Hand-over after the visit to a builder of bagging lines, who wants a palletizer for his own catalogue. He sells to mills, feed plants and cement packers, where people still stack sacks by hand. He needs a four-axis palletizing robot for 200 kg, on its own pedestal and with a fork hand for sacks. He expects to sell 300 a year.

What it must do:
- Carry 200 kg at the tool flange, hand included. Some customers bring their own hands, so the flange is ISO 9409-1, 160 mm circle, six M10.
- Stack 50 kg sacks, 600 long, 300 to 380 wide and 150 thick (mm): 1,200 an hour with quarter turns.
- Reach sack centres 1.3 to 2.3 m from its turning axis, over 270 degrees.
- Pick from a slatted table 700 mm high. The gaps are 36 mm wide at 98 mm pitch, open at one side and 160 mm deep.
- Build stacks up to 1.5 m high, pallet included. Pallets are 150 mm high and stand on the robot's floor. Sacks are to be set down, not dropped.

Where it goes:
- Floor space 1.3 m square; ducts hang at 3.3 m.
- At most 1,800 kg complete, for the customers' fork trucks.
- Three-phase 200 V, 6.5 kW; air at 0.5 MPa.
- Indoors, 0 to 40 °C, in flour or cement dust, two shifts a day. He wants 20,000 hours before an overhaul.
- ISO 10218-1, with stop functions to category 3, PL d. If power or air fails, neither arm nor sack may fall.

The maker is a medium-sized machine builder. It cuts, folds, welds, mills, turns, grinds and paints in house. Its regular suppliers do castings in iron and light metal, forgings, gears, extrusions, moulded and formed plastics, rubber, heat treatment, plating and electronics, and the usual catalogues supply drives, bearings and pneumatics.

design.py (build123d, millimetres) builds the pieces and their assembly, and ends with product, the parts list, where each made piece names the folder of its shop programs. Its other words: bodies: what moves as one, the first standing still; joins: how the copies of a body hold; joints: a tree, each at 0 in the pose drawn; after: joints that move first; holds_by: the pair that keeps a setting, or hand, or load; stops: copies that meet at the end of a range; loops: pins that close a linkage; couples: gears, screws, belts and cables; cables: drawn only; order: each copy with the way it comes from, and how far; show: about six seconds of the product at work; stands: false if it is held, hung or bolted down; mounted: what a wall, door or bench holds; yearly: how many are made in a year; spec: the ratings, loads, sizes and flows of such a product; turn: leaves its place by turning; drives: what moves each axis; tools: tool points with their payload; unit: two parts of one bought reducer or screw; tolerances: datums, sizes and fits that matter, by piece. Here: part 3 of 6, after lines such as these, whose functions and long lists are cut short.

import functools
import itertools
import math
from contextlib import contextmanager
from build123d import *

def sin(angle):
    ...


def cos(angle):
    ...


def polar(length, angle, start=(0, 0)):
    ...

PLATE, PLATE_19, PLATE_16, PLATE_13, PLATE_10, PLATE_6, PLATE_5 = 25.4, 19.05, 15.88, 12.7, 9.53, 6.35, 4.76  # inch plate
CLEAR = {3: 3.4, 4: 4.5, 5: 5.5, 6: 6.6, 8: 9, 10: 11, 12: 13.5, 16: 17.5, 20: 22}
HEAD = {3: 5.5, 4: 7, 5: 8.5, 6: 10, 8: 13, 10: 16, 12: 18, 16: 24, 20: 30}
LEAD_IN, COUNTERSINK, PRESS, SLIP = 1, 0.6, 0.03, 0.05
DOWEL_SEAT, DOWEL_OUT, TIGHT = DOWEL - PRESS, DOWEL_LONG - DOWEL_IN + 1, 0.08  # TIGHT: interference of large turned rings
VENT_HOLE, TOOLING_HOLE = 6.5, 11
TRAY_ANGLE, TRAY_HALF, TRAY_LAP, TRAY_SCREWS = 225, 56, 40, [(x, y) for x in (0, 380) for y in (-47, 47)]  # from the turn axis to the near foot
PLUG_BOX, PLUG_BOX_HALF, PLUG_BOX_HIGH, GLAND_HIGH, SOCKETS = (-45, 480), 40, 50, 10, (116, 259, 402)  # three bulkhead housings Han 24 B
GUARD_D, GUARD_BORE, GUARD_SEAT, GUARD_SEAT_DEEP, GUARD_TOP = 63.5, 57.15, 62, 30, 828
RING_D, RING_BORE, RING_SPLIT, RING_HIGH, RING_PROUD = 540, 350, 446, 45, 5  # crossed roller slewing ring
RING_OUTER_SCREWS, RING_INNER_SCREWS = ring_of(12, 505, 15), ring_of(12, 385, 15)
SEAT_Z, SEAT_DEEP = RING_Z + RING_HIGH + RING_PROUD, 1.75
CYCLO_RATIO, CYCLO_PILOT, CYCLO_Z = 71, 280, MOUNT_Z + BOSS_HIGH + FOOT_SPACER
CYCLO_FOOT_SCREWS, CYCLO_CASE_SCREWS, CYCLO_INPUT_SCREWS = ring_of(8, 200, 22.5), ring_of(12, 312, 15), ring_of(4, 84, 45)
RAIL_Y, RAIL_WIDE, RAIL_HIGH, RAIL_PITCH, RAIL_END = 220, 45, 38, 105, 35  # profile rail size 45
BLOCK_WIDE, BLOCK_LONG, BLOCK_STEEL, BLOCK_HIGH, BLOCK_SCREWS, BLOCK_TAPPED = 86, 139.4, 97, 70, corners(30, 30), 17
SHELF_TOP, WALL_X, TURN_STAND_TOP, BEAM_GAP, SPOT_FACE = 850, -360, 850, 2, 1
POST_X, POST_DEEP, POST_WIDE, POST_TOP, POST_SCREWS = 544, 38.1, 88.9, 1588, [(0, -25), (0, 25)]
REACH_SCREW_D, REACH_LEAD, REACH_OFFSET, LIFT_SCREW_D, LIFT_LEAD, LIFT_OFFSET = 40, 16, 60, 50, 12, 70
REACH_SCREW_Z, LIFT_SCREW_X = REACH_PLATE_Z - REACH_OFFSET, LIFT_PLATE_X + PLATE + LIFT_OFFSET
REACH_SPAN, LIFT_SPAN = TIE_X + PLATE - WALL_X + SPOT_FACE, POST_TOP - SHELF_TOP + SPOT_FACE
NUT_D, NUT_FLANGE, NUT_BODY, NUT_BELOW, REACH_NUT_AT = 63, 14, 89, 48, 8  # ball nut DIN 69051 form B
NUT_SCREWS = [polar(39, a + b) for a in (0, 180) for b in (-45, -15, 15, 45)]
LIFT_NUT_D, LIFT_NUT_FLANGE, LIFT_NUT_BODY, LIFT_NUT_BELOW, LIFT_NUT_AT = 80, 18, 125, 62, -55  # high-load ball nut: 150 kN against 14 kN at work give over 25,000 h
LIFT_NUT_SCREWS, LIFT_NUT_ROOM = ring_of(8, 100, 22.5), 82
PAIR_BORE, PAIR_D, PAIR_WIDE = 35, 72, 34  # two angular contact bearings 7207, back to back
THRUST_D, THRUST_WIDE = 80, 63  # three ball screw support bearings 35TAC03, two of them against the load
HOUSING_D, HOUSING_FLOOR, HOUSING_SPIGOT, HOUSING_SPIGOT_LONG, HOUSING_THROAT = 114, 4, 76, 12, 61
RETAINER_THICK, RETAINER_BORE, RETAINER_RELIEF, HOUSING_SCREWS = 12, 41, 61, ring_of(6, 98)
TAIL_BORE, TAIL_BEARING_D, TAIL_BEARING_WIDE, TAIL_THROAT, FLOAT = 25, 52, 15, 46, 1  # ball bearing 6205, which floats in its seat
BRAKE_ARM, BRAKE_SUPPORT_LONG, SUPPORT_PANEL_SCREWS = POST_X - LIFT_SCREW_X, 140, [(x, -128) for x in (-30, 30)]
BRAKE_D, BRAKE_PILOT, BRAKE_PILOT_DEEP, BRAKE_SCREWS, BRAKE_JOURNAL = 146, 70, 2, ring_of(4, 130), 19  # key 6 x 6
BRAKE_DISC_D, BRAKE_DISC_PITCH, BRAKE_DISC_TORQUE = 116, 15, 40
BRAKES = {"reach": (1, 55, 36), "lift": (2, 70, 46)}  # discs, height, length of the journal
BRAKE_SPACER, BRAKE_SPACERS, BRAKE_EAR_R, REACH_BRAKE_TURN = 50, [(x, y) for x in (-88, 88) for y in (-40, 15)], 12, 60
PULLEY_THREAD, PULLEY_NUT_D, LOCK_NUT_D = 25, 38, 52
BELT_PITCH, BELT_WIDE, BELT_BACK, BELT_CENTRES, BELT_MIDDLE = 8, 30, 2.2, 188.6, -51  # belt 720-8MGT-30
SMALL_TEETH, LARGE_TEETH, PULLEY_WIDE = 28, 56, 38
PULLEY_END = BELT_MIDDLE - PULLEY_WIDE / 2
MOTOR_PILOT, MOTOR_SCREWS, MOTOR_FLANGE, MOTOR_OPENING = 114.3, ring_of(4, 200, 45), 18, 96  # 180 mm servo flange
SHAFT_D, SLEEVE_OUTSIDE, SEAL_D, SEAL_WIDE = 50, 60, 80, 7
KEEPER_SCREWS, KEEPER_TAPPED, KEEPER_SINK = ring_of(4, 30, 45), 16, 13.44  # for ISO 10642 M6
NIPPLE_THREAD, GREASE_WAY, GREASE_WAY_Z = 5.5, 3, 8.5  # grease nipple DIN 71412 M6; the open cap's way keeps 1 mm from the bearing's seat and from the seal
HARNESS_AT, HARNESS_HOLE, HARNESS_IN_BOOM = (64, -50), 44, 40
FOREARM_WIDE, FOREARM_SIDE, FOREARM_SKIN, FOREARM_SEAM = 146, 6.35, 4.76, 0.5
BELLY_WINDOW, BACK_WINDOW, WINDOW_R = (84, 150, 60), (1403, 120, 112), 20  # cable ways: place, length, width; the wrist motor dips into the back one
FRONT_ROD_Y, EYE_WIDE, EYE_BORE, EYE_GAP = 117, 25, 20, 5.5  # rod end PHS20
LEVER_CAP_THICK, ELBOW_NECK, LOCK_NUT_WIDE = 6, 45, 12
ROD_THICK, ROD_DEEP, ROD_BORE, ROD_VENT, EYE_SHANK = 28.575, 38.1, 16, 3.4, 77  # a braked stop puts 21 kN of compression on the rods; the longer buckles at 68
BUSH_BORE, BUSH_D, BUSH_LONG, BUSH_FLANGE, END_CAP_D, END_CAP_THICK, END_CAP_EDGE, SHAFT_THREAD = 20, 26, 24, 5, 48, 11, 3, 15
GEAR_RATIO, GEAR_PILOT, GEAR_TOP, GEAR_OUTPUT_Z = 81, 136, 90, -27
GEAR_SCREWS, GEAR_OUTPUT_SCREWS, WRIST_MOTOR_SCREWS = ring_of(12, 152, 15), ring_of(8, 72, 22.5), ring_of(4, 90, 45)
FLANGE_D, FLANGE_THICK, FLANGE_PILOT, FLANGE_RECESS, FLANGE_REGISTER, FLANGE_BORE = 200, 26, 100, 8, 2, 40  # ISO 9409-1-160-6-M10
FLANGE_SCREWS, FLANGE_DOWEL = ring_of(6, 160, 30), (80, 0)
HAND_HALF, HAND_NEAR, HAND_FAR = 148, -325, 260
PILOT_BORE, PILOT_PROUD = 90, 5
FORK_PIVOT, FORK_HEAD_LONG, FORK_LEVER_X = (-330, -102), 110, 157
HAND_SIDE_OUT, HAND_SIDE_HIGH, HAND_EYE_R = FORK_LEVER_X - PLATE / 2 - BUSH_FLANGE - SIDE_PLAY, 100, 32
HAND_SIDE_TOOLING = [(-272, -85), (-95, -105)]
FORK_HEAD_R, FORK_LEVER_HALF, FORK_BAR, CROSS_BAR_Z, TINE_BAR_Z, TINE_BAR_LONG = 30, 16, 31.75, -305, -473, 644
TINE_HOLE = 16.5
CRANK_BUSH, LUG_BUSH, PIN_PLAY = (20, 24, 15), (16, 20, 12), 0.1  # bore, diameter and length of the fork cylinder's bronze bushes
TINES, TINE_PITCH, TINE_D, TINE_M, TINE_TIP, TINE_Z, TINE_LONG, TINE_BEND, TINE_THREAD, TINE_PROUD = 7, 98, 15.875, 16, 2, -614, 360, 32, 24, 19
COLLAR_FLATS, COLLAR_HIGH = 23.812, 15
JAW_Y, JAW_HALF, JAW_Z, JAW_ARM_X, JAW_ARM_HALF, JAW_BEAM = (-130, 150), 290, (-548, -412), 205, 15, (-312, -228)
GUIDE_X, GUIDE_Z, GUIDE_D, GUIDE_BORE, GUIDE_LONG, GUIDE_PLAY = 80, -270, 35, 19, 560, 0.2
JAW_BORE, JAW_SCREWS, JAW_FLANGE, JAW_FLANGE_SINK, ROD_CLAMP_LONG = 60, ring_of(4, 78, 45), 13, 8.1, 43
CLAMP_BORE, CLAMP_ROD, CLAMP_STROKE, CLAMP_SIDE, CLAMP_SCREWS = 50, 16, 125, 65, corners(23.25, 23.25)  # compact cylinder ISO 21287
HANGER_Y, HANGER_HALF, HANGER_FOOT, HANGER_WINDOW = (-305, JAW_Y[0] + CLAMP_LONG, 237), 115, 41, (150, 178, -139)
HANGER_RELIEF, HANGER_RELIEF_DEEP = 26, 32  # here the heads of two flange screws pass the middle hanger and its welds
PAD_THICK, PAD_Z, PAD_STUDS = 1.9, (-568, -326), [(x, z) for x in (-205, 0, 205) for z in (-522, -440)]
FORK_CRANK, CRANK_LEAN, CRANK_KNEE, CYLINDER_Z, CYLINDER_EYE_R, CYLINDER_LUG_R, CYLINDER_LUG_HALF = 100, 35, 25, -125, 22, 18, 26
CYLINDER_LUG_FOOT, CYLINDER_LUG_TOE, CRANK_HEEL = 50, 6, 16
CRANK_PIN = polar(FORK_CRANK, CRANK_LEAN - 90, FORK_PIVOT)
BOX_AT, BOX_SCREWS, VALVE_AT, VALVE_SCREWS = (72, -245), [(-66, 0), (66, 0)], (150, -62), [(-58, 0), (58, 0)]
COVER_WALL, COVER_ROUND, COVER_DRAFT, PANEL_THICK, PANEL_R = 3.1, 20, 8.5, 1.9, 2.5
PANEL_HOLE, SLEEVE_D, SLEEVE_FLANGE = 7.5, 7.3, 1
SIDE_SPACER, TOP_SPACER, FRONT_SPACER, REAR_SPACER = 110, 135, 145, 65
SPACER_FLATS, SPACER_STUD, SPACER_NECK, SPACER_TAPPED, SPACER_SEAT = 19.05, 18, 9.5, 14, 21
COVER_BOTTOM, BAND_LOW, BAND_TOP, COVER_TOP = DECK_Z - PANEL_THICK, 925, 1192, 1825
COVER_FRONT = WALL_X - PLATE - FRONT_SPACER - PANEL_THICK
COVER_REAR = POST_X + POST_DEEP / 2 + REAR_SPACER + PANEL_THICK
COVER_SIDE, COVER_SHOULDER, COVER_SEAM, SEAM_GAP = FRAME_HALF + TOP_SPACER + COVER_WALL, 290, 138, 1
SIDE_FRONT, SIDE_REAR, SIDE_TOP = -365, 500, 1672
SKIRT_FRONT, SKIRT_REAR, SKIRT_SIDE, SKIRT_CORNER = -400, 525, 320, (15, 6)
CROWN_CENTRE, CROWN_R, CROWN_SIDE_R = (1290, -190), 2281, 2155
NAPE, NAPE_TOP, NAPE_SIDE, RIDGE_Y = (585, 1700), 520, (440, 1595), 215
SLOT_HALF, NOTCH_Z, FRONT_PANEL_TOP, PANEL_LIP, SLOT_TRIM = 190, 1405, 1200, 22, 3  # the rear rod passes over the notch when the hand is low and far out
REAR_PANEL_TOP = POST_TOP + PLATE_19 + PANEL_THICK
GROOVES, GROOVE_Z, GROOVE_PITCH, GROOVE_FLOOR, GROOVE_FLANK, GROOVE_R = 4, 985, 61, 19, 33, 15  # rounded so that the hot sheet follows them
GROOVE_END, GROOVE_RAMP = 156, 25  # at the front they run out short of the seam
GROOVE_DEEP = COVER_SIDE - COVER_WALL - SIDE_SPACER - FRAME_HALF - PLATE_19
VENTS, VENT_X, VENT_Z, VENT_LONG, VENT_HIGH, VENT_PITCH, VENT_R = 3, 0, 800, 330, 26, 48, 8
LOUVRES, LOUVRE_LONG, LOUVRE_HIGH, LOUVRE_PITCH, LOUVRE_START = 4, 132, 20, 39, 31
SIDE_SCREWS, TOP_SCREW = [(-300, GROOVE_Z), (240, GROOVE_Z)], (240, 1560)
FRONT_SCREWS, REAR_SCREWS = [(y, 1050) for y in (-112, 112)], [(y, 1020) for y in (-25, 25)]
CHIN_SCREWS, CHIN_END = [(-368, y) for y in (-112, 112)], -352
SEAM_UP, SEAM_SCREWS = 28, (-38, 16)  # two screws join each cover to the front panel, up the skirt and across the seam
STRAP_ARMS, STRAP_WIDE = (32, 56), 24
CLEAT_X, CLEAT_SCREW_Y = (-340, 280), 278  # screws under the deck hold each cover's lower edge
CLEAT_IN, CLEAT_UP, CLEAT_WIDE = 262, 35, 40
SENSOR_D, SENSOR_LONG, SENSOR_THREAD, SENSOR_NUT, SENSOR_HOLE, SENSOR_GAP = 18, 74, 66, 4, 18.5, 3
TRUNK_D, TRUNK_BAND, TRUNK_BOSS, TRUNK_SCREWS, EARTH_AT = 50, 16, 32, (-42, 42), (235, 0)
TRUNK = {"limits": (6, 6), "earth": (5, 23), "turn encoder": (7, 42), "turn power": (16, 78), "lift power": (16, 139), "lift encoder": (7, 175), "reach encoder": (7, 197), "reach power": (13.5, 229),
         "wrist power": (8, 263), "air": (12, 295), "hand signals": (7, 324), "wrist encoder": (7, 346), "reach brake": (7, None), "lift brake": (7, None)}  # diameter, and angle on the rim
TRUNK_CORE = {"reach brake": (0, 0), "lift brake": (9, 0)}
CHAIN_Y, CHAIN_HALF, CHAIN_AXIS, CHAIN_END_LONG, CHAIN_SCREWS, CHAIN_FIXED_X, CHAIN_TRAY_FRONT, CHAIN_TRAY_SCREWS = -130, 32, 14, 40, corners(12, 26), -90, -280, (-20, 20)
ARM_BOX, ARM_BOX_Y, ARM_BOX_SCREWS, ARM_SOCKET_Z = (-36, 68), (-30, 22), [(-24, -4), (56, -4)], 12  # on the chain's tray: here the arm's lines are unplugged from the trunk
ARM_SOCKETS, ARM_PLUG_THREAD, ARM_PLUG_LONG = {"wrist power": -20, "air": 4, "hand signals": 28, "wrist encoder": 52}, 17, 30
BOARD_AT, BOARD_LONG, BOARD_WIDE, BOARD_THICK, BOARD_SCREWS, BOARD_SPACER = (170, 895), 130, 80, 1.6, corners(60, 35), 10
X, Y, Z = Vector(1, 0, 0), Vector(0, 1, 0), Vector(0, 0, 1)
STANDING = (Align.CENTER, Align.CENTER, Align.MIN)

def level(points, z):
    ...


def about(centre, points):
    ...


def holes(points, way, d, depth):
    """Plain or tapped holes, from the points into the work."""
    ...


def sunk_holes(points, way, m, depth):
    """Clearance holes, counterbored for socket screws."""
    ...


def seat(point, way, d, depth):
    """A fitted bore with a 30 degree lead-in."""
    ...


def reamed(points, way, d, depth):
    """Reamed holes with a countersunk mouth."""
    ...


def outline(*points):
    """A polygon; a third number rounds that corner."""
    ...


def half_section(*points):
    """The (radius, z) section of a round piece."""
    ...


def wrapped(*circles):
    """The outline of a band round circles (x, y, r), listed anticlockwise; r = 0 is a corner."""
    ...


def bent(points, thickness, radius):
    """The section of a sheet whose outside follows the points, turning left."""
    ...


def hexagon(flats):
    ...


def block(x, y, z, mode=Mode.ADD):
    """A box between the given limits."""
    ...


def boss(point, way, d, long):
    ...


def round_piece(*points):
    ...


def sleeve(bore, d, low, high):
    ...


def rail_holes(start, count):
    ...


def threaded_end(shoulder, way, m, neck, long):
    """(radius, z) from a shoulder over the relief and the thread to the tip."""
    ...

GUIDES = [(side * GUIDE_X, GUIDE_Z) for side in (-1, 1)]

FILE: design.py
def make_pilot_ring():
    r, top = FLANGE_PILOT / 2, PLATE_10 + PILOT_PROUD
    return round_piece((PILOT_BORE / 2, 0), (r - 0.5, 0), (r + TIGHT / 2, LEAD_IN), (r + TIGHT / 2, PLATE_10 - 0.6), (r - SLIP / 2, PLATE_10 - 0.1), (r - SLIP / 2, top - LEAD_IN), (r - LEAD_IN, top), (PILOT_BORE / 2, top))


def make_hand_side():
    y, z = FORK_PIVOT
    with BuildPart() as piece:
        with BuildSketch():
            add(wrapped((y, z, HAND_EYE_R), (HAND_FAR - 25, 15 - HAND_SIDE_HIGH, 15), (HAND_FAR - 10, -PLATE_10, 0), (HAND_NEAR + 25, -PLATE_10, 0)))
            with Locations((-175, -66), (-15, -62)):
                SlotOverall(125, 50, mode=Mode.SUBTRACT)
        extrude(amount=PLATE_13)
        seat((y, z, PLATE_13), -Z, BUSH_D, PLATE_13)
        holes(level(about(VALVE_AT, VALVE_SCREWS), PLATE_13), -Z, 5, PLATE_13)
        holes(level(HAND_SIDE_TOOLING, PLATE_13), -Z, TOOLING_HOLE, PLATE_13)
    return piece.part


def make_hanger():
    (wide, high, middle), low = HANGER_WINDOW, GUIDE_Z - HANGER_FOOT
    with BuildPart() as piece:
        with BuildSketch():
            add(outline((-HANGER_HALF, -PLATE_10), (-HANGER_HALF, low, 20), (HANGER_HALF, low, 20), (HANGER_HALF, -PLATE_10)))
            with Locations((0, middle)):
                RectangleRounded(wide, high, 20, mode=Mode.SUBTRACT)
            with Locations([(side * FLANGE_SCREWS[0][0], -PLATE_10) for side in (-1, 1)]):
                SlotOverall(2 * HANGER_RELIEF_DEEP, HANGER_RELIEF, rotation=90, mode=Mode.SUBTRACT)
        extrude(amount=PLATE_13)
        for guide in GUIDES:
            seat((*guide, PLATE_13), -Z, GUIDE_D + GUIDE_PLAY, PLATE_13)
        holes([(x, low, PLATE_13 / 2) for x, _ in GUIDES], Y, 6, HANGER_FOOT)
        holes(level(about((0, GUIDE_Z), CLAMP_SCREWS), PLATE_13), -Z, CLEAR[8], PLATE_13)
    return piece.part


def make_cylinder_lug():
    """Its shank clears the cylinder's clevis, and its foot spreads along the hand plate."""
    long, foot = -CYLINDER_Z - PLATE_10, CYLINDER_LUG_FOOT
    toe = CYLINDER_LUG_TOE - long
    with BuildPart() as piece:
        with BuildSketch():
            add(wrapped((0, 0, CYLINDER_LUG_R), (-CYLINDER_LUG_HALF, -long, 0), (CYLINDER_LUG_HALF, -long, 0)))
            add(outline((-foot, -long), (foot, -long), (foot, toe), (0, toe + foot), (-foot, toe)))
        extrude(amount=PLATE_13)
        reamed([(0, 0, PLATE_13)], -Z, LUG_BUSH[1], PLATE_13)
    return piece.part


def make_fork_crank():
    """It stands on the cross bar, reaches down its outer face with a heel, and leans in through the near hanger."""
    knee, half, low = FORK_PIVOT[0] - CRANK_PIN[0], FORK_BAR / 2, CROSS_BAR_Z + FORK_BAR / 2 - CRANK_PIN[1]
    back, heel, sole = knee - half, knee - half - CRANK_HEEL, low - FORK_BAR
    with BuildPart() as piece:
        with BuildSketch():
            add(wrapped((0, 0, CYLINDER_EYE_R), (knee, -CRANK_KNEE, half)))
            add(outline((back, low), (knee + half, low), (knee + half, -CRANK_KNEE), (back, -CRANK_KNEE), (heel, low), (heel, sole), (back, sole)))
        extrude(amount=PLATE_19)
        reamed([(0, 0, PLATE_19)], -Z, CRANK_BUSH[1], PLATE_19)
    return piece.part


def make_fork_lever():
    low = TINE_BAR_Z + FORK_BAR / 2 - FORK_PIVOT[1]
    with BuildPart() as piece:
        extrude(outline((-FORK_LEVER_HALF, 0), (-FORK_LEVER_HALF, low), (FORK_LEVER_HALF, low), (FORK_LEVER_HALF, 0)), PLATE)
        extrude(wrapped((0, 0, FORK_HEAD_R), (-FORK_LEVER_HALF, -FORK_HEAD_LONG, 0), (FORK_LEVER_HALF, -FORK_HEAD_LONG, 0)), PLATE)
        reamed([(0, 0, PLATE)], -Z, BUSH_BORE, PLATE)
    return piece.part


def make_cross_bar():
    with BuildPart() as piece:
        Box(FORK_BAR, FORK_BAR, 2 * FORK_LEVER_X - PLATE)
    return piece.part


TINE_PLACES = [((k - (TINES - 1) / 2) * TINE_PITCH, 0) for k in range(TINES)]


def make_tine_bar():
    with BuildPart() as piece:
        Box(TINE_BAR_LONG, FORK_BAR, FORK_BAR)
        holes(level(TINE_PLACES, FORK_BAR / 2), -Z, TINE_HOLE, FORK_BAR)
    return piece.part


TINE_TOP = TINE_BAR_Z + FORK_BAR / 2 + TINE_PROUD


def make_tine():
    with BuildPart() as piece:
        with BuildLine(Plane.YZ) as path:
            FilletPolyline((0, TINE_TOP - TINE_Z), (0, 0), (TINE_LONG, 0), radius=TINE_BEND)
        with BuildSketch(Plane.XY.offset(TINE_TOP - TINE_Z)):
            Circle(TINE_D / 2)
        sweep(path=path.line)
        boss((0, 0, TINE_TOP - TINE_Z), -Z, TINE_M, TINE_THREAD)
        chamfer(piece.faces().sort_by(Axis.Y)[-1].edges() + piece.faces().sort_by(Axis.Z)[-1].edges(), TINE_TIP)
    return piece.part


def make_tine_collar():
    with BuildPart() as piece:
        extrude(hexagon(COLLAR_FLATS), COLLAR_HIGH)
        holes([(0, 0, 0)], Z, TINE_M, COLLAR_HIGH)
    return piece.part

def make_jaw():
    (low, high), (under, top), inner, outer = JAW_Z, JAW_BEAM, JAW_ARM_X - JAW_ARM_HALF, JAW_ARM_X + JAW_ARM_HALF
    half = [(JAW_HALF, low, 4), (JAW_HALF, high, 4), (outer, high, 8), (outer, top, 20)]
    with BuildPart() as piece:
        with BuildSketch():
            add(outline(*half, *[(-x, y, r) for x, y, r in half[::-1]]))
            with Locations((0, (high + under) / 2)):
                RectangleRounded(2 * inner, under - high, 8, mode=Mode.SUBTRACT)
        extrude(amount=PLATE_19)
        for guide in GUIDES:
            seat((*guide, PLATE_19), -Z, JAW_BORE, PLATE_19)
            holes(level(about(guide, JAW_SCREWS), PLATE_19), -Z, 8, PLATE_19)
        holes([(0, GUIDE_Z, PLATE_19)], -Z, CLEAR[10], PLATE_19)
        holes(level(PAD_STUDS, PLATE_19), -Z, CLEAR[6], PLATE_19)
    return piece.part


def make_jaw_pad():
    with BuildPart() as piece:
        with BuildSketch():
            with Locations((0, sum(PAD_Z) / 2)):
                RectangleRounded(2 * JAW_HALF - 6, PAD_Z[1] - PAD_Z[0], 6)
        extrude(amount=PAD_THICK)
        holes(level(PAD_STUDS, 0), Z, 6, PAD_THICK)
    return piece.part


# ================================================================ covers
def cover_facets():
    """Three points on each flat facet of the near cover."""
    front, rear, side, shoulder, seam = COVER_FRONT + COVER_DRAFT, COVER_REAR - COVER_DRAFT, -COVER_SIDE, -COVER_SHOULDER, -COVER_SEAM
    low, high, bottom, (corner_x, corner_y) = BAND_LOW, BAND_TOP, COVER_BOTTOM, SKIRT_CORNER
    nape = (NAPE[0], seam, NAPE[1])
    return [
        ((SIDE_FRONT, side, low), (SIDE_REAR, side, low), (SIDE_FRONT, side, high)),
        ((COVER_FRONT, seam, low), (front, shoulder, low), (front, shoulder, high)),
        ((front, shoulder, low), (SIDE_FRONT, side, low), (front, shoulder, high)),
        ((COVER_REAR, seam, low), (rear, shoulder, low), (rear, shoulder, high)),
        ((rear, shoulder, low), (SIDE_REAR, side, low), (rear, shoulder, high)),
        ((COVER_FRONT, seam, low), (front, shoulder, low), (SKIRT_FRONT, seam, bottom)),
        ((front, shoulder, low), (SIDE_FRONT, side, low), (SKIRT_FRONT + corner_x, corner_y - SKIRT_SIDE, bottom)),
        ((SIDE_FRONT, side, low), (SIDE_REAR, side, low), (0, -SKIRT_SIDE, bottom)),
        ((rear, shoulder, low), (SIDE_REAR, side, low), (SKIRT_REAR - corner_x, corner_y - SKIRT_SIDE, bottom)),
        ((COVER_REAR, seam, low), (rear, shoulder, low), (SKIRT_REAR, seam, bottom)),
        ((COVER_REAR, seam, high), (rear, shoulder, high), nape),
        ((rear, shoulder, high), (SIDE_REAR, side, high), (NAPE_SIDE[0], side, NAPE_SIDE[1])),
        (nape, (NAPE_TOP, seam, COVER_TOP), (NAPE[0] - 15, shoulder, NAPE[1])),
        ((0, -SLOT_HALF, COVER_TOP), (NAPE_TOP, -SLOT_HALF, COVER_TOP), (0, shoulder, COVER_TOP - 15)),
        ((0, -RIDGE_Y, COVER_TOP), (NAPE_TOP, -RIDGE_Y, COVER_TOP), (0, side, SIDE_TOP)),
        ((NAPE_SIDE[0], side, NAPE_SIDE[1]), (NAPE_SIDE[0] - 60, side, SIDE_TOP), (NAPE[0] - 40, shoulder, NAPE[1])),
    ]


@functools.cache
def cover_core():
    """The faceted body of the near cover, small all round by the radius of its edges."""
    inside, hub = Vector(100, -100, BAND_TOP), (CROWN_CENTRE[0], 0, CROWN_CENTRE[1])
    lean, far = COVER_DRAFT / (COVER_SHOULDER - COVER_SEAM), COVER_SHOULDER - 2 * COVER_SIDE
    with BuildSketch() as crown:
        add(outline((100, 0), (CROWN_R + lean * COVER_SHOULDER, 0), (CROWN_R, -COVER_SHOULDER), (2 * CROWN_SIDE_R - CROWN_R, far), (100, far)))
        offset(amount=-COVER_ROUND, kind=Kind.INTERSECTION)
    with BuildPart() as core:
        revolve(Pos(*hub) * Rot(0, 180, 0) * crown.sketch, Axis(hub, Y), 90)
        split(bisect_by=Plane.XY.offset(COVER_BOTTOM - 2 * COVER_ROUND))
        split(bisect_by=Plane.XZ.offset(COVER_SEAM - 3 * COVER_ROUND))
        for a, b, c in cover_facets():
            normal = (Vector(b) - a).cross(Vector(c) - a).normalized()
            normal *= math.copysign(1, normal.dot(inside - a))
            split(bisect_by=Plane(Vector(a) + normal * COVER_ROUND, z_dir=normal))
    return core.part


def band_outline():
    """The path of the grooves round the upright band."""
    front, rear, lean = COVER_FRONT + COVER_DRAFT, COVER_REAR - COVER_DRAFT, COVER_DRAFT * COVER_SEAM / (COVER_SHOULDER - COVER_SEAM)
    with BuildLine() as band:
        FilletPolyline((COVER_FRONT - lean, 0), (front, -COVER_SHOULDER), (SIDE_FRONT, -COVER_SIDE), (SIDE_REAR, -COVER_SIDE), (rear, -COVER_SHOULDER), (COVER_REAR + lean, 0), radius=COVER_ROUND)
    return band.wire()


@functools.cache
def cover_body(inset):
    """The cover's outside (inset 0) or inside, with its grooves."""
    floor = GROOVE_FLOOR / 2 + inset * sin(GROOVE_FLANK / 2) / cos(GROOVE_FLANK / 2)
    mouth, path = floor + GROOVE_DEEP * cos(GROOVE_FLANK) / sin(GROOVE_FLANK), band_outline()
    flank = [(-GROOVE_DEEP - inset, floor, GROOVE_R + inset), (-inset, mouth, GROOVE_R - inset), (0.6 - inset, mouth + GROOVE_R), (5, mouth + GROOVE_R)]
    section = outline(*flank, *[(out, -up, *r) for out, up, *r in flank[::-1]])
    groove = Solid.sweep((Plane(path @ 0, x_dir=(path % 0).cross(Z), z_dir=path % 0) * section).face(), path)
    ramp = [polar(along, GROOVE_RAMP - 90, (COVER_FRONT + inset / cos(GROOVE_RAMP), -GROOVE_END)) for along in (-30, 50)]
    with BuildPart() as cutter:
        add(groove)
        extrude(outline(*ramp, *[(x, 10) for x, _ in ramp[::-1]]), GROOVE_PITCH, both=True, mode=Mode.SUBTRACT)
    with BuildPart() as body:
        add(cover_core())
        offset(amount=COVER_ROUND - inset)
        with Locations([(0, 0, GROOVE_Z + k * GROOVE_PITCH) for k in range(GROOVES)]):
            add(cutter.part, mode=Mode.SUBTRACT)
    return body.part


@functools.cache
def cover_wall():
    with BuildPart() as wall:
        add(cover_body(0))
        add(cover_body(COVER_WALL), mode=Mode.SUBTRACT)
    return wall.part


SKIRT_UP = Vector(COVER_FRONT - SKIRT_FRONT, 0, BAND_LOW - COVER_BOTTOM).normalized()
SKIRT_IN = Y.cross(SKIRT_UP)
SEAM_LEAN = math.degrees(math.atan(SKIRT_IN.X * COVER_DRAFT / (COVER_SHOULDER - COVER_SEAM)))
SEAM_HOLES = [(Vector(SEAM_SCREWS[0], 0), Y), (Vector(polar(SEAM_SCREWS[1], SEAM_LEAN)), Vector(polar(1, SEAM_LEAN + 90)))]  # mouth and way, in panel and cover


def seam_frame(side):
    """On the outside of the skirt at its near (-1) or far (1) front seam: X toward the cover, Y inward."""
    return Location(Plane(Vector(SKIRT_FRONT, side * COVER_SEAM, COVER_BOTTOM) + SKIRT_UP * SEAM_UP, x_dir=Y * side, z_dir=Y.cross(SKIRT_IN) * side))


def seam_hole(place, hole, deep):
    mouth = Plane(place * Location(Plane(hole[0], z_dir=hole[1])))
    holes([mouth.origin - mouth.z_dir], mouth.z_dir, PANEL_HOLE, deep + 2)


@functools.cache
def cover_shell():
    with BuildPart() as shell:
        add(cover_wall())
        split(bisect_by=Plane.XY.offset(COVER_BOTTOM))
        split(bisect_by=Plane.XZ.offset(COVER_SEAM))
        block((COVER_FRONT, CROWN_CENTRE[0] / 4), (-SLOT_HALF, 0), (NOTCH_Z, 2000), Mode.SUBTRACT)
        block((0, COVER_REAR + 10), (-SLOT_HALF, 0), (REAR_PANEL_TOP, 2000), Mode.SUBTRACT)
        with BuildSketch(Plane.XZ.offset(COVER_SHOULDER)):
            with Locations([(VENT_X, VENT_Z + k * VENT_PITCH) for k in range(VENTS)]):
                RectangleRounded(VENT_LONG, VENT_HIGH, VENT_R)
        extrude(amount=COVER_SIDE, mode=Mode.SUBTRACT)
        holes([(x, -COVER_SIDE, z) for x, z in (*SIDE_SCREWS, TOP_SCREW)], Y, PANEL_HOLE, 20)
        seam_hole(seam_frame(-1), SEAM_HOLES[1], COVER_WALL)
    return shell.part


def make_near_cover():
    with BuildPart() as piece:
        add(cover_shell())
    return piece.part


def make_far_cover():
    with BuildPart() as piece:
        add(mirror(cover_shell(), Plane.XZ, mode=Mode.PRIVATE))
    return piece.part


PANEL_HALF = COVER_SEAM - SEAM_GAP
FRONT_PANEL = [(COVER_FRONT + PANEL_LIP, FRONT_PANEL_TOP), (COVER_FRONT, FRONT_PANEL_TOP), (COVER_FRONT, BAND_LOW), (SKIRT_FRONT, COVER_BOTTOM), (CHIN_END, COVER_BOTTOM)]
REAR_PANEL = [(SKIRT_REAR, COVER_BOTTOM), (COVER_REAR, BAND_LOW), (COVER_REAR, BAND_TOP),
              (COVER_REAR + (NAPE[0] - COVER_REAR) * (REAR_PANEL_TOP - BAND_TOP) / (NAPE[1] - BAND_TOP), REAR_PANEL_TOP), (POST_X + 16, REAR_PANEL_TOP)]


def make_front_panel():
    crease = Vector(FRONT_PANEL[2])
    with BuildPart() as piece:
        extrude(bent(FRONT_PANEL, PANEL_THICK, PANEL_R), PANEL_HALF, both=True)
        for end in (FRONT_PANEL[1], FRONT_PANEL[3]):
            with BuildSketch(Plane(crease, x_dir=Vector(end) - crease, z_dir=Z.cross(Vector(end) - crease))):
                with Locations([(LOUVRE_START + k * LOUVRE_PITCH, 0) for k in range(LOUVRES)]):
                    SlotOverall(LOUVRE_LONG, LOUVRE_HIGH, rotation=90)
            extrude(amount=2 * PANEL_THICK, both=True, mode=Mode.SUBTRACT)
        holes([(COVER_FRONT, z, y) for y, z in FRONT_SCREWS], X, PANEL_HOLE, PANEL_THICK)
        holes([(x, COVER_BOTTOM, y) for x, y in CHIN_SCREWS], Y, PANEL_HOLE, PANEL_THICK)
        for side in (-1, 1):
            seam_hole(Location(Plane.XZ).inverse() * seam_frame(side), SEAM_HOLES[0], PANEL_THICK)
    return piece.part


def make_rear_panel():
    with BuildPart() as piece:
        extrude(bent(REAR_PANEL, PANEL_THICK, PANEL_R), PANEL_HALF, both=True)
        holes([(COVER_REAR, z, y) for y, z in REAR_SCREWS], -X, PANEL_HOLE, PANEL_THICK)
        holes([(LIFT_SCREW_X - along, REAR_PANEL_TOP, across) for across, along in SUPPORT_PANEL_SCREWS], -Y, PANEL_HOLE, PANEL_THICK)
    return piece.part


def make_seam_strap():
    """It is kinked to lie behind both the front panel and a cover."""
    knee = ((PANEL_THICK * cos(SEAM_LEAN) - COVER_WALL) / sin(SEAM_LEAN), PANEL_THICK)
    with BuildPart() as piece:
        extrude(bent([polar(-STRAP_ARMS[0], 0, knee), knee, polar(STRAP_ARMS[1], SEAM_LEAN, knee)], PLATE_5, PLATE_5), STRAP_WIDE / 2, both=True)
        for mouth, way in SEAM_HOLES:
            holes([mouth], way, 6, COVER_WALL + PLATE_5 + 1)
    return piece.part


def make_skirt_cleat():
    """One leg is glued into a cover's skirt, and the other lies under the deck."""
    slope = math.degrees(math.atan2(BAND_LOW - COVER_BOTTOM, COVER_SIDE - SKIRT_SIDE))
    heel = (SKIRT_SIDE - COVER_WALL / sin(slope), 0)
    with BuildPart() as piece:
        extrude(bent([(CLEAT_IN, 0), heel, polar(CLEAT_UP, slope, heel)], PANEL_THICK, PANEL_R), CLEAT_WIDE / 2, both=True)
        holes([(CLEAT_SCREW_Y, 0, 0)], Y, CLEAR[8], PANEL_THICK)
    return piece.part


def cover_spacer(long):
    with BuildPart() as piece:
        extrude(hexagon(SPACER_FLATS), long)
        revolve(half_section((0, 0), *threaded_end(0, -1, 12, SPACER_NECK, SPACER_STUD)), Axis.Z)
        holes([(0, 0, long)], -Z, 6, SPACER_TAPPED)
    return piece.part


def make_side_spacer():
    return cover_spacer(SIDE_SPACER)


def make_top_spacer():
    return cover_spacer(TOP_SPACER)


def make_front_spacer():
    return cover_spacer(FRONT_SPACER)


def make_rear_spacer():
    return cover_spacer(REAR_SPACER)


def make_limit_board():
    with BuildPart() as piece:
        Box(BOARD_LONG, BOARD_WIDE, BOARD_THICK, align=STANDING)
        holes(level(BOARD_SCREWS, 0), Z, 3.2, BOARD_THICK)
    return piece.part


# ================================================================ bought parts, to their catalogue sizes
def socket_screw(m, long, low_head=None):
    r, head = m / 2, HEAD[m] / 2
    high, key = low_head or (m, {3: 2.5, 4: 3, 5: 4, 6: 5, 8: 6, 10: 8, 12: 10, 16: 14, 20: 17}[m])
    with BuildPart() as piece:
        revolve(half_section((0, -long), (r - 0.4, -long), (r, 0.4 - long), (r, 0), (head, 0), (head, high - 0.1 * m), (head - 0.1 * m, high), (0, high)), Axis.Z)
        extrude(Plane.XY.offset(high) * hexagon(key), -0.55 * high, mode=Mode.SUBTRACT)
    return piece.part


def make_keeper_screw():
    with BuildPart() as piece:
        revolve(half_section((0, -20), (2.4, -20), (3, -19.4), (3, 3 - KEEPER_SINK / 2), (KEEPER_SINK / 2, 0), (0, 0)), Axis.Z)
        extrude(hexagon(4), -2.2, mode=Mode.SUBTRACT)
    return piece.part


def make_pad_stud():
    return round_piece((0, 0), (3, 0), (3, 29.4), (2.4, 30), (0, 30))


@functools.cache
def make_grease_nipple():
    with BuildPart() as piece:
        revolve(half_section((0, -NIPPLE_THREAD), (3, -NIPPLE_THREAD), (3, 3), (2.3, 4), (2.3, 5.5), (3.25, 7), (3.25, 7.8), (2.2, 10), (0, 10)), Axis.Z)
        extrude(hexagon(7), 3)
    return piece.part


def own_nipple(point, way):
    """The grease nipple that a unit comes with."""
    add(Plane(point, z_dir=way) * make_grease_nipple())


def button_screw(long):
    with BuildPart() as piece:
        revolve(half_section((0, -long), (2.6, -long), (3, 0.4 - long), (3, 0), (5.25, 0), (5.25, 0.5), (4.7, 1.5), (3.6, 2.6), (2.5, 3.3), (0, 3.3)), Axis.Z)
        extrude(Plane.XY.offset(3.3) * hexagon(4), -2.1, mode=Mode.SUBTRACT)
    return piece.part


def hex_nut(m, high):
    with BuildPart() as piece:
        extrude(hexagon(HEAD[m]), high)
        holes([(0, 0, 0)], Z, m, high)
    return piece.part


def insert_nut(m, high, top):
    with BuildPart() as piece:
        add(hex_nut(m, high))
        revolve(half_section((m / 2, high), (0.47 * HEAD[m], high), (0.4 * HEAD[m], top), (m / 2, top)), Axis.Z)
    return piece.part


def make_set_screw():
    with BuildPart() as piece:
        revolve(half_section((0, -12), (2.4, -12), (3, -11.4), (3, 0), (0, 0)), Axis.Z)
        extrude(hexagon(3), -3, mode=Mode.SUBTRACT)
    return piece.part


def grommet(hole):
    r, bore = (hole + PRESS) / 2, hole / 2 - 2.5
    return round_piece((bore, -20), (r - 1, -20), (r, -18), (r, 0), (r + 3, 0), (r + 3, 2), (bore + 1.5, 2), (bore, 0.5))


def make_guard_grommet():
    return grommet(GUARD_BORE)


def make_harness_grommet():
    return grommet(HARNESS_HOLE)


def edge_trim(window):
    _, long, wide = window
    with BuildPart() as piece:
        for more, depth, mode in ((PRESS / 2, -FOREARM_SKIN - 2, Mode.ADD), (4, 2, Mode.ADD), (-2, 2, Mode.SUBTRACT), (-2, -FOREARM_SKIN - 2, Mode.SUBTRACT)):
            with BuildSketch():
                RectangleRounded(wide + 2 * more, long + 2 * more, WINDOW_R + more)
            extrude(amount=depth, mode=mode)
    return piece.part


def slot_trim(side):
    """It follows the edge of the arm's slot in the near (-1) or far (1) cover."""
    edge, middle = SLOT_TRIM - SLOT_HALF, CROWN_CENTRE[0] / 4
    with BuildPart() as piece:
        block((COVER_FRONT, 0), (-COVER_SEAM, SLOT_TRIM - COVER_SEAM), (FRONT_PANEL_TOP + SLOT_TRIM, NOTCH_Z))
        block((COVER_FRONT, 0), (edge, SLOT_TRIM - COVER_SEAM), (NOTCH_Z, NOTCH_Z + SLOT_TRIM))
        block((COVER_FRONT, middle), (-SLOT_HALF, edge), (NOTCH_Z, 2000))
        block((middle, COVER_REAR + 10), (-SLOT_HALF, edge), (REAR_PANEL_TOP, 2000))
        add(cover_wall(), mode=Mode.INTERSECT)
        if side > 0:
            mirror(about=Plane.XZ, mode=Mode.REPLACE)
    return piece.part


TRUNK_PLACES = {line: polar((TRUNK_D - d) / 2, angle) if angle else TRUNK_CORE[line] for line, (d, angle) in TRUNK.items()}


def make_trunk_clamp():
    with BuildPart() as piece:
        Box(2 * TRUNK_BOSS, TRUNK_SCREWS[1] - TRUNK_SCREWS[0] + 20, TRUNK_BAND)
        for line, (d, _) in TRUNK.items():
            holes([(*TRUNK_PLACES[line], -TRUNK_BAND / 2)], Z, d + 0.4, TRUNK_BAND)
        holes([(TRUNK_BOSS, y, 0) for y in TRUNK_SCREWS], -X, CLEAR[8], 2 * TRUNK_BOSS)
    return piece.part


def make_chain_end():
    half = CHAIN_END_LONG / 2
    with BuildPart() as piece:
        block((-half, half), (-CHAIN_HALF, CHAIN_HALF), (0, 2 * CHAIN_AXIS))
        block((-half, half), (12 - CHAIN_HALF, CHAIN_HALF - 12), (CHAIN_AXIS - 8, CHAIN_AXIS + 8), Mode.SUBTRACT)
        holes(level(CHAIN_SCREWS, 0), Z, CLEAR[5], 2 * CHAIN_AXIS)
    return piece.part


ARM_PLUGS = [x for line, x in ARM_SOCKETS.items() if line != "air"]


def make_arm_connector():
    """Three keyed sockets and a push-in union face the trunk; the arm's own lines leave toward the cable chain."""
    with BuildPart() as piece:
        block(ARM_BOX, ARM_BOX_Y, (0, 2 * CHAIN_AXIS))
        fillet(piece.edges().filter_by(Axis.Z), 3)
        for x in ARM_PLUGS:
            boss((x, ARM_BOX_Y[1], ARM_SOCKET_Z), Y, ARM_PLUG_THREAD, 8)
        boss((ARM_SOCKETS["air"], ARM_BOX_Y[1], ARM_SOCKET_Z), Y, 19, ARM_PLUG_LONG)
        holes(level(ARM_BOX_SCREWS, 0), Z, CLEAR[5], 2 * CHAIN_AXIS)
    return piece.part


def make_arm_plug():
    r = ARM_PLUG_THREAD / 2
    return round_piece((r, 0), (r + 2, 0), (r + 2, 14), (r, 14), (r, ARM_PLUG_LONG - 3), (r - 3, ARM_PLUG_LONG), (0, ARM_PLUG_LONG), (0, 9), (r, 9))


EARTH_LUG_LONG = 24


def make_earth_lug():
    with BuildPart() as piece:
        extrude(wrapped((0, 0, 6), (-12, 2, 0), (-12, -2, 0)), 1)
        boss((-10, 0, 3.6), -X, 7, EARTH_LUG_LONG - 10)
        holes([(0, 0, 0)], Z, 6.4, 1)
    return piece.part


def make_cover_sleeve():
    return round_piece((3.1, -COVER_WALL), (SLEEVE_D / 2, -COVER_WALL), (SLEEVE_D / 2, 0), (6, 0), (6, SLEEVE_FLANGE), (3.1, SLEEVE_FLANGE))


def make_washer():
    return sleeve(10.5, 20, 0, 2)


def shoulder_screw(d, long, m, thread_long, head, high):
    r, end = d / 2 - 0.01, -long - thread_long
    with BuildPart() as piece:
        revolve(half_section((0, end), (m / 2 - 1, end), (m / 2, end + 1), (m / 2, -long), (r, -long), (r, 0), (head / 2, 0), (head / 2, high - 1), (head / 2 - 1, high), (0, high)), Axis.Z)
        extrude(Plane.XY.offset(high) * hexagon(d / 2), -0.55 * high, mode=Mode.SUBTRACT)
    return piece.part


def dowel_pin(d, long):
    r, end = d / 2, d / 10
    return round_piece((0, 0), (r - end, 0), (r, end), (r, long - end), (r - end, long), (0, long))


def hex_spacer(m, flats, long):
    with BuildPart() as piece:
        extrude(hexagon(flats), long)
        boss((0, 0, 0), -Z, m, m + 3)
        holes([(0, 0, long)], -Z, m, 2 * m + 1)
    return piece.part


def buffer(d, high, m, stud):
    return round_piece((0, -stud), (m / 2, -stud), (m / 2, 0), (d / 2, 0), (d / 2, high - 3), (d / 2 - 3, high), (0, high))


def make_limit_sensor():
    r = SENSOR_D / 2
    return round_piece((0, 0), (r, 0), (r, SENSOR_THREAD), (r - 1.5, SENSOR_THREAD), (r - 1.5, SENSOR_LONG - 4), (3.5, SENSOR_LONG), (0, SENSOR_LONG))


def make_sensor_nut():
    with BuildPart() as piece:
        extrude(hexagon(24), SENSOR_NUT)
        holes([(0, 0, 0)], Z, SENSOR_D, SENSOR_NUT)
    return piece.part


def make_base_connector():
    """A box with three bulkhead sockets, and a gland for the trunk on the turn axis."""
    with BuildPart() as piece:
        block(PLUG_BOX, (-PLUG_BOX_HALF, PLUG_BOX_HALF), (0, PLUG_BOX_HIGH))
        fillet(piece.edges().filter_by(Axis.Z), 6)
        for x in {x for x, _ in TRAY_SCREWS}:
            block((x - 9, x + 9), (1 - TRAY_HALF, TRAY_HALF - 1), (0, 4))
        boss((0, 0, PLUG_BOX_HIGH), Z, TRUNK_D + 20, GLAND_HIGH)
        for x in SOCKETS:
            block((x - 70, x + 70), (-21.5, 21.5), (PLUG_BOX_HIGH, PLUG_BOX_HIGH + 4))
            block((x - 60, x + 60), (-21.5, 21.5), (PLUG_BOX_HIGH, PLUG_BOX_HIGH + 29))
            block((x - 56, x + 56), (-17.5, 17.5), (PLUG_BOX_HIGH + 14, PLUG_BOX_HIGH + 29), Mode.SUBTRACT)
        holes(level(TRAY_SCREWS, 0), Z, CLEAR[6], 4)
    return piece.part


def race(r, low, high, rib, gap):
    """(radius, z) up the parting between two rings, with the room of the rolling elements as a rib."""
    middle = (low + high) / 2
    return [(r + gap, low), (r + gap, middle - rib), (r + gap + rib, middle), (r + gap, middle + rib), (r + gap, high)]


def inner_ring(bore, parting, wide, rib=2):
    return round_piece((bore / 2, 0), *race(parting / 2, 0, wide, rib, 0), (bore / 2, wide))


def outer_ring(d, parting, wide, rib=2):
    return round_piece((d / 2, 0), *race(parting / 2, 0, wide, rib, 0.05), (d / 2, wide))


def make_slewing_outer_ring():
    with BuildPart() as piece:
        add(outer_ring(RING_D - SLIP, RING_SPLIT - 0.1, RING_HIGH, 12))
        for side in (-1, 1):
            own_nipple((0, side * (RING_D / 2 - 0.5), RING_HIGH / 2), Y * side)
        sunk_holes(level(RING_OUTER_SCREWS, RING_HIGH), -Z, 12, RING_HIGH)
    return piece.part


def make_slewing_inner_ring():
    r, top = (RING_SPLIT - 0.1) / 2, RING_HIGH + RING_PROUD
    with BuildPart() as piece:
        revolve(half_section((RING_BORE / 2, 1), (r, 1), *race(r, 0, RING_HIGH, 12, 0)[1:-1], (r, top), (RING_BORE / 2, top)), Axis.Z)
        holes(level(RING_INNER_SCREWS, top), -Z, 12, 24)
    return piece.part


CYCLO_FLANGE, CYCLO_INPUT_TOP = SEAT_Z - CYCLO_Z, TURN_STAND_TOP + PULLEY_END + 3 - CYCLO_Z


def make_turn_reducer_foot():
    with BuildPart() as piece:
        revolve(half_section((34, 0), (125, 0), *race(125, 12, 62, 8, 0), (34, 62)), Axis.Z)
        holes(level(CYCLO_FOOT_SCREWS, 0), Z, 16, 28)
    return piece.part


def make_turn_reducer_case():
    pilot, top = (CYCLO_PILOT - SLIP) / 2, CYCLO_FLANGE + 28
    with BuildPart() as piece:
        revolve(half_section(*race(125, 12, 62, 8, 0.05)[:-1], (125.05, 62.5), *race(50, 62.5, top, 15, 0.05), (pilot - 1, top), (pilot, top - 1), (pilot, CYCLO_FLANGE),
                             (170, CYCLO_FLANGE), (170, CYCLO_FLANGE - 18), (148, CYCLO_FLANGE - 18), (148, 12)), Axis.Z)
        holes(level(CYCLO_CASE_SCREWS, CYCLO_FLANGE), -Z, 10, 18)
    return piece.part


def make_turn_reducer_input():
    with BuildPart() as piece:
        revolve(half_section((34, 62.5), *race(50, 62.5, CYCLO_FLANGE + 28, 15, 0)[:-1], (50, CYCLO_INPUT_TOP), (34, CYCLO_INPUT_TOP)), Axis.Z)
        holes(level(CYCLO_INPUT_SCREWS, CYCLO_INPUT_TOP), -Z, 6, 14)
    return piece.part


def pulley_radius(teeth):
    return teeth * BELT_PITCH / (2 * math.pi) - 0.69


def pulley(teeth):
    """A timing pulley, placed as seen from the wall that carries its shaft; only the small one has flanges."""
    r, top = pulley_radius(teeth), PULLEY_END + PULLEY_WIDE
    with BuildPart() as piece:
        with BuildSketch(Plane.XY.offset(PULLEY_END)):
            Circle(r)
            with PolarLocations(r - 0.8, teeth):
                Circle(2.6, mode=Mode.SUBTRACT)
        extrude(amount=PULLEY_WIDE)
        if teeth == SMALL_TEETH:
            for z, way in ((PULLEY_END, Z), (top, -Z)):
                boss((0, 0, z), way, 2 * r + 8, 1.5)
    return piece.part


def keyed_pulley(teeth, bore, key, hub_top):
    with BuildPart() as piece:
        add(pulley(teeth))
        boss((0, 0, PULLEY_END), Z, bore + 17, hub_top - PULLEY_END)
        holes([(0, 0, PULLEY_END)], Z, bore + 0.02, hub_top - PULLEY_END)
        block((0, bore / 2 + 3.3), (-key / 2 - 0.01, key / 2 + 0.01), (PULLEY_END, hub_top), Mode.SUBTRACT)
    return piece.part


def make_motor_pulley():
    return keyed_pulley(SMALL_TEETH, 35, 10, PLATE_13 - 10)


def make_screw_pulley():
    return keyed_pulley(LARGE_TEETH, 28, 8, -20)


def make_turn_pulley():
    with BuildPart() as piece:
        add(pulley(LARGE_TEETH))
        holes([(0, 0, PULLEY_END)], Z, 68, PULLEY_WIDE)
        holes([(0, 0, PULLEY_END)], Z, 100 + SLIP, 3)
        holes(level(CYCLO_INPUT_SCREWS, PULLEY_END), Z, CLEAR[6], PULLEY_WIDE)
    return piece.part


def make_belt():
    wheels = [(0, 0, pulley_radius(LARGE_TEETH)), (BELT_CENTRES, 0, pulley_radius(SMALL_TEETH))]
    with BuildPart() as piece:
        with BuildSketch(Plane.XY.offset(BELT_MIDDLE)):
            add(wrapped(*[(x, y, r + BELT_BACK) for x, y, r in wheels]))
            add(wrapped(*wheels), mode=Mode.SUBTRACT)
        extrude(amount=BELT_WIDE / 2, both=True)
    return piece.part


MOTOR_PLUGS, MOTOR_PLUG_END = (80, 20), 128  # power and encoder plug, from the motor's rear end and from its axis


def servo_case(long):
    body = long - 42
    with BuildPart() as piece:
        with BuildSketch() as flange:
            Rectangle(180, 180)
            chamfer(flange.vertices(), 16)
        extrude(amount=MOTOR_FLANGE)
        with BuildSketch() as frame:
            Rectangle(174, 174)
            chamfer(frame.vertices(), 50)
        extrude(amount=body)
        boss((0, 0, body), Z, 120, long - body)
        boss((0, 0, 0), -Z, MOTOR_PILOT - PRESS, 3.2)
        for back, d in zip(MOTOR_PLUGS, (38, 26)):
            boss((50, 0, long - back), X, d, MOTOR_PLUG_END - 60)
            with Locations(Plane((MOTOR_PLUG_END - 10, 0, long - back), z_dir=X)):
                Cone(d / 2, d / 4, 10, align=STANDING)
        holes(level(MOTOR_SCREWS, 0), Z, CLEAR[12], MOTOR_FLANGE)
        holes([(0, 0, -4)], Z, 42.1, body)
        holes([(0, 0, 24)], Z, 96.1, body - 64)
    return piece.part


def servo_rotor(long):
    body = long - 42
    with BuildPart() as piece:
        revolve(half_section((0, -79), (16.5, -79), (17.5, -78), (17.5, -10), (21, -10), (21, 24.1), (48, 24.1), (48, body - 40.1), (21, body - 40.1), (21, body - 5), (0, body - 5)), Axis.Z)
        block((0, 20.5), (-5, 5), (-74, -20))
        holes([(0, 0, -79)], Z, 12, 25)
    return piece.part


def rail_section(play):
    half, waist = RAIL_WIDE / 2 + play, RAIL_WIDE / 2 - 5 + play
    right = [(half, -play), (half, 12), (waist, 17), (waist, 23), (half, 28), (half, RAIL_HIGH - 4 + play), (half - 4, RAIL_HIGH + play)]
    return Plane.YZ * outline(*right, *[(-y, z) for y, z in right[::-1]])


def profile_rail(count):
    with BuildPart() as piece:
        extrude(rail_section(0), 2 * RAIL_END + (count - 1) * RAIL_PITCH, dir=X)
        holes(level(rail_holes(0, count), RAIL_HIGH), -Z, 14, RAIL_HIGH)
        holes(level(rail_holes(0, count), RAIL_HIGH), -Z, 20, 17)
    return piece.part


def make_guide_block():
    with BuildPart() as piece:
        block((-BLOCK_STEEL / 2, BLOCK_STEEL / 2), (-BLOCK_WIDE / 2, BLOCK_WIDE / 2), (9.5, BLOCK_HIGH))
        block((-BLOCK_LONG / 2, BLOCK_LONG / 2), (1 - BLOCK_WIDE / 2, BLOCK_WIDE / 2 - 1), (9.5, BLOCK_HIGH - 6))
        extrude(rail_section(SLIP), BLOCK_LONG, both=True, mode=Mode.SUBTRACT)
        own_nipple((BLOCK_LONG / 2, 0, BLOCK_HIGH - 18), X)
        holes(level(BLOCK_SCREWS, BLOCK_HIGH), -Z, 10, BLOCK_TAPPED)
    return piece.part


TAIL_BEARING_Z, PULLEY_SEAT = PLATE_19 - TAIL_BEARING_WIDE, PULLEY_END + 4
REACH_BRAKE_Z = SPOT_FACE - PLATE - BRAKE_SPACER - PLATE_13
REACH_NOSE = REACH_BRAKE_Z - BRAKES["reach"][2]


def ball_screw(d, span, lead, bearings, nose, tail_end):
    r, collar, shoulder, tail = d / 2, HOUSING_FLOOR + bearings, span + TAIL_BEARING_Z, (TAIL_BORE + PRESS / 2) / 2
    land, run_in = (RETAINER_BORE - 1) / 2, collar + RETAINER_THICK + 3
    grooves = [p for z in range(collar + 24, int(span) - 8, lead) for p in ((r, z - 3), (r - 2.5, z), (r, z + 3))]
    with BuildPart() as piece:
        revolve(half_section(*nose, (14, PULLEY_SEAT + 1), (14, -20), (PAIR_BORE / 2, -20), (PAIR_BORE / 2, collar), (land, collar), *[(land, run_in), (r, run_in)] * (r > land), *grooves,
                             (r, span - 2), (15.5, span - 2), (15.5, shoulder), (tail, shoulder), (tail, span + PLATE_19 - 1), (tail - 1, span + PLATE_19), *tail_end), Axis.Z)
        block((0, 17), (-4, 4), (PULLEY_SEAT + 4, -24))
    return piece.part


def make_reach_screw():
    """In front of its pulley it has a thread for the pulley's nut, and the brake's journal."""
    r, thread, neck = BRAKE_JOURNAL / 2, PULLEY_THREAD / 2, PULLEY_END - LOCK_NUT_WIDE - 2
    nose = [(0, REACH_NOSE), (r - 1, REACH_NOSE), (r, REACH_NOSE + 1), (r, neck), (thread - 1, neck), (thread, neck + 1), (thread, PULLEY_SEAT), (13, PULLEY_SEAT)]
    with BuildPart() as piece:
        add(ball_screw(REACH_SCREW_D, REACH_SPAN, REACH_LEAD, PAIR_WIDE, nose, [(0, REACH_SPAN + PLATE_19)]))
        block((0, r + 2.5), (-3, 3), (REACH_NOSE + 3, REACH_BRAKE_Z - 5))
    return piece.part


def make_lift_screw():
    r, start = BRAKE_JOURNAL / 2, LIFT_SPAN + PLATE_19
    end = start + BRAKES["lift"][2]
    with BuildPart() as piece:
        add(ball_screw(LIFT_SCREW_D, LIFT_SPAN, LIFT_LEAD, THRUST_WIDE, [(0, PULLEY_SEAT), (13, PULLEY_SEAT)], [(r, start), (r, end - 1), (r - 1, end), (0, end)]))
        holes([(0, 0, PULLEY_SEAT)], Z, 12, 25)
        block((0, r + 2.5), (-3, 3), (start + 5, end - 3))
    return piece.part


def ball_nut(screw, d, long, flange, flange_d, flats, m, its_screws):
    with BuildPart() as piece:
        with BuildSketch():
            Circle(flange_d / 2)
            Rectangle(2 * flange_d, flats, mode=Mode.INTERSECT)
        extrude(amount=-flange)
        boss((0, 0, 0), Z, d - SLIP, long)
        own_nipple((0.5 - flange_d / 2, 0, -flange / 2), -X)
        holes([(0, 0, -flange)], Z, screw + 0.1, flange + long)
        holes(level(its_screws, 0), -Z, CLEAR[m], flange)
    return piece.part

def make_reach_nut():
    return ball_nut(REACH_SCREW_D, NUT_D, NUT_BODY, NUT_FLANGE, 93, 70, 8, NUT_SCREWS)


def make_lift_nut():
    return ball_nut(LIFT_SCREW_D, LIFT_NUT_D, LIFT_NUT_BODY, LIFT_NUT_FLANGE, 120, 116, 10, LIFT_NUT_SCREWS)


BRAKE_PLUG_ANGLE, BRAKE_PLUG_END, BRAKE_PLUG_Z = 235, BRAKE_D / 2 + 17, 42


def brake_hub_section(axis, gap):
    """(radius, z) round the hub and its friction discs."""
    (discs, _, journal), hub, rim = BRAKES[axis], 20 + gap, BRAKE_DISC_D / 2 + gap
    faces = [(8 + k * BRAKE_DISC_PITCH - gap, 16 + k * BRAKE_DISC_PITCH + gap) for k in range(discs)]
    return [(hub, 2), *[p for low, high in faces for p in ((hub, low), (rim, low), (rim, high), (hub, high))], (hub, journal + 2 + gap)]


def brake_case(axis):
    (_, high, journal), pilot, throat, r, out = BRAKES[axis], (BRAKE_PILOT - SLIP) / 2, TAIL_BEARING_D / 2 + 2, BRAKE_D / 2, Vector(polar(1, BRAKE_PLUG_ANGLE))
    with BuildPart() as piece:
        revolve(half_section((throat, 2), *brake_hub_section(axis, SLIP), (0, journal + 2 + SLIP), (0, high + 20), (27, high + 20), (29, high + 18), (29, high),
                             (r - 1, high), (r, high - 1), (r, 0), (pilot, 0), (pilot, 0.2 - BRAKE_PILOT_DEEP), (throat, 0.2 - BRAKE_PILOT_DEEP)), Axis.Z)
        boss(out * (r - 3) + Z * BRAKE_PLUG_Z, out, 18, BRAKE_PLUG_END - r + 3)
        holes(level(BRAKE_SCREWS, 0), Z, CLEAR[8], high)
    return piece.part


def brake_hub(axis):
    bore, top = BRAKE_JOURNAL / 2 + 0.01, BRAKES[axis][2] + 2
    with BuildPart() as piece:
        revolve(half_section((bore, 2), *brake_hub_section(axis, 0), (bore, top)), Axis.Z)
        block((0, bore + 2.8), (-3.01, 3.01), (0, top), Mode.SUBTRACT)
    return piece.part


def lock_nut(m, d):
    with BuildPart() as piece:
        with BuildSketch():
            Circle(d / 2)
            Circle(m / 2, mode=Mode.SUBTRACT)
            with PolarLocations(d / 2, 4):
                Rectangle(4, 5, mode=Mode.SUBTRACT)
        extrude(amount=LOCK_NUT_WIDE)
    return piece.part


def make_lip_seal():
    r = SLEEVE_OUTSIDE / 2
    return round_piece((r, 1), (r + 2, 0), (SEAL_D / 2, 0), (SEAL_D / 2, SEAL_WIDE), (SEAL_D / 2 - 2, SEAL_WIDE), (SEAL_D / 2 - 2, 2), (r + 3, 2), (r + 2, 5), (r, 4))


def make_rod_end():
    with BuildPart() as piece:
        Cylinder(25, 18)
        with Locations(Plane((22, 0, 0), z_dir=X)):
            Cone(9, 13.75, 10, align=STANDING)
        boss((32, 0, 0), X, 27.5, EYE_SHANK - 32)
        Sphere(17.5, mode=Mode.SUBTRACT)
        holes([(EYE_SHANK, 0, 0)], -X, 20, 33)
    return piece.part


def make_rod_end_ball():
    with BuildPart() as piece:
        Sphere(17.45)
        Box(40, 40, EYE_WIDE, mode=Mode.INTERSECT)
        Cylinder(EYE_BORE / 2, EYE_WIDE, mode=Mode.SUBTRACT)
    return piece.part


def make_flanged_bush():
    bore = BUSH_BORE / 2 + 0.05
    return round_piece((bore, -BUSH_FLANGE), (17, -BUSH_FLANGE), (17, 0), (BUSH_D / 2 + 0.015, 0), (BUSH_D / 2 + 0.015, BUSH_LONG - 1), (BUSH_D / 2 - 0.5, BUSH_LONG), (bore, BUSH_LONG))


def plain_bush(pin_d, d, long):
    bore, r, end = (pin_d + PIN_PLAY) / 2, (d + PRESS) / 2, long / 2
    return round_piece((bore, -end), (r - 0.3, -end), (r, LEAD_IN - end), (r, end - LEAD_IN), (r - 0.3, end), (bore, end))


def make_wrist_reducer_case():
    pilot = (GEAR_PILOT - SLIP) / 2
    with BuildPart() as piece:
        revolve(half_section(*race(49.97, -24, 8.5, 4, 0.05), *race(20, 8.5, GEAR_TOP - 4, 10, 0.05), (35, GEAR_TOP - 4), (35, GEAR_TOP), (pilot - 1, GEAR_TOP), (pilot, GEAR_TOP - 1), (pilot, 0),
                             (85, 0), (85, -12), (69, -12), (69, -24)), Axis.Z)
        holes(level(GEAR_SCREWS, 0), -Z, CLEAR[6], 12)
        holes(level(WRIST_MOTOR_SCREWS, GEAR_TOP), -Z, 6, 15)
    return piece.part


def make_wrist_reducer_output():
    with BuildPart() as piece:
        revolve(half_section((0, GEAR_OUTPUT_Z), (49.97, GEAR_OUTPUT_Z), *race(49.97, -24, 8.5, 4, 0)[1:-1], (49.97, 8), (20, 8), (20, 8.9), (0, 8.9)), Axis.Z)
        holes(level(GEAR_OUTPUT_SCREWS, GEAR_OUTPUT_Z), Z, 8, 20)
    return piece.part


def make_wrist_reducer_input():
    with BuildPart() as piece:
        revolve(half_section((0, 9), (20, 9), *race(20, 8.5, GEAR_TOP - 4, 10, 0)[1:-1], (20, GEAR_TOP - 6), (9.51, GEAR_TOP - 6), (9.51, GEAR_TOP - 42), (0, GEAR_TOP - 42)), Axis.Z)
        block((0, 12.3), (-3.01, 3.01), (GEAR_TOP - 42, GEAR_TOP), Mode.SUBTRACT)
    return piece.part


WRIST_MOTOR_LONG, WRIST_BODY_LONG, WRIST_PLUG_Y, WRIST_PLUG_Z = 135, 100, 47, 84


def make_wrist_motor():
    with BuildPart() as piece:
        with BuildSketch():
            RectangleRounded(80, 80, 6)
        extrude(amount=8)
        with BuildSketch() as frame:
            Rectangle(80, 80)
            chamfer(frame.vertices(), 26)
        extrude(amount=WRIST_BODY_LONG)
        boss((0, 0, WRIST_BODY_LONG), Z, 60, WRIST_MOTOR_LONG - WRIST_BODY_LONG)
        boss((0, 0, 0), -Z, 70 - PRESS, 3)
        for y in (-WRIST_PLUG_Y, WRIST_PLUG_Y):
            block((-12, 12), (y - 7, y + 7), (WRIST_PLUG_Z - 10, WRIST_PLUG_Z + 10))
        holes(level(WRIST_MOTOR_SCREWS, 0), Z, CLEAR[6], 8)
        holes([(0, 0, -3)], Z, 20.1, 108)
        holes([(0, 0, 15)], Z, 44.1, 60)
    return piece.part


def make_wrist_rotor():
    with BuildPart() as piece:
        revolve(half_section((0, -40), (9.5, -40), (9.5, -5), (10, -5), (10, 15.1), (22, 15.1), (22, 74.9), (10, 74.9), (10, 104), (0, 104)), Axis.Z)
        block((0, 12), (-3, 3), (-37, -10))
    return piece.part
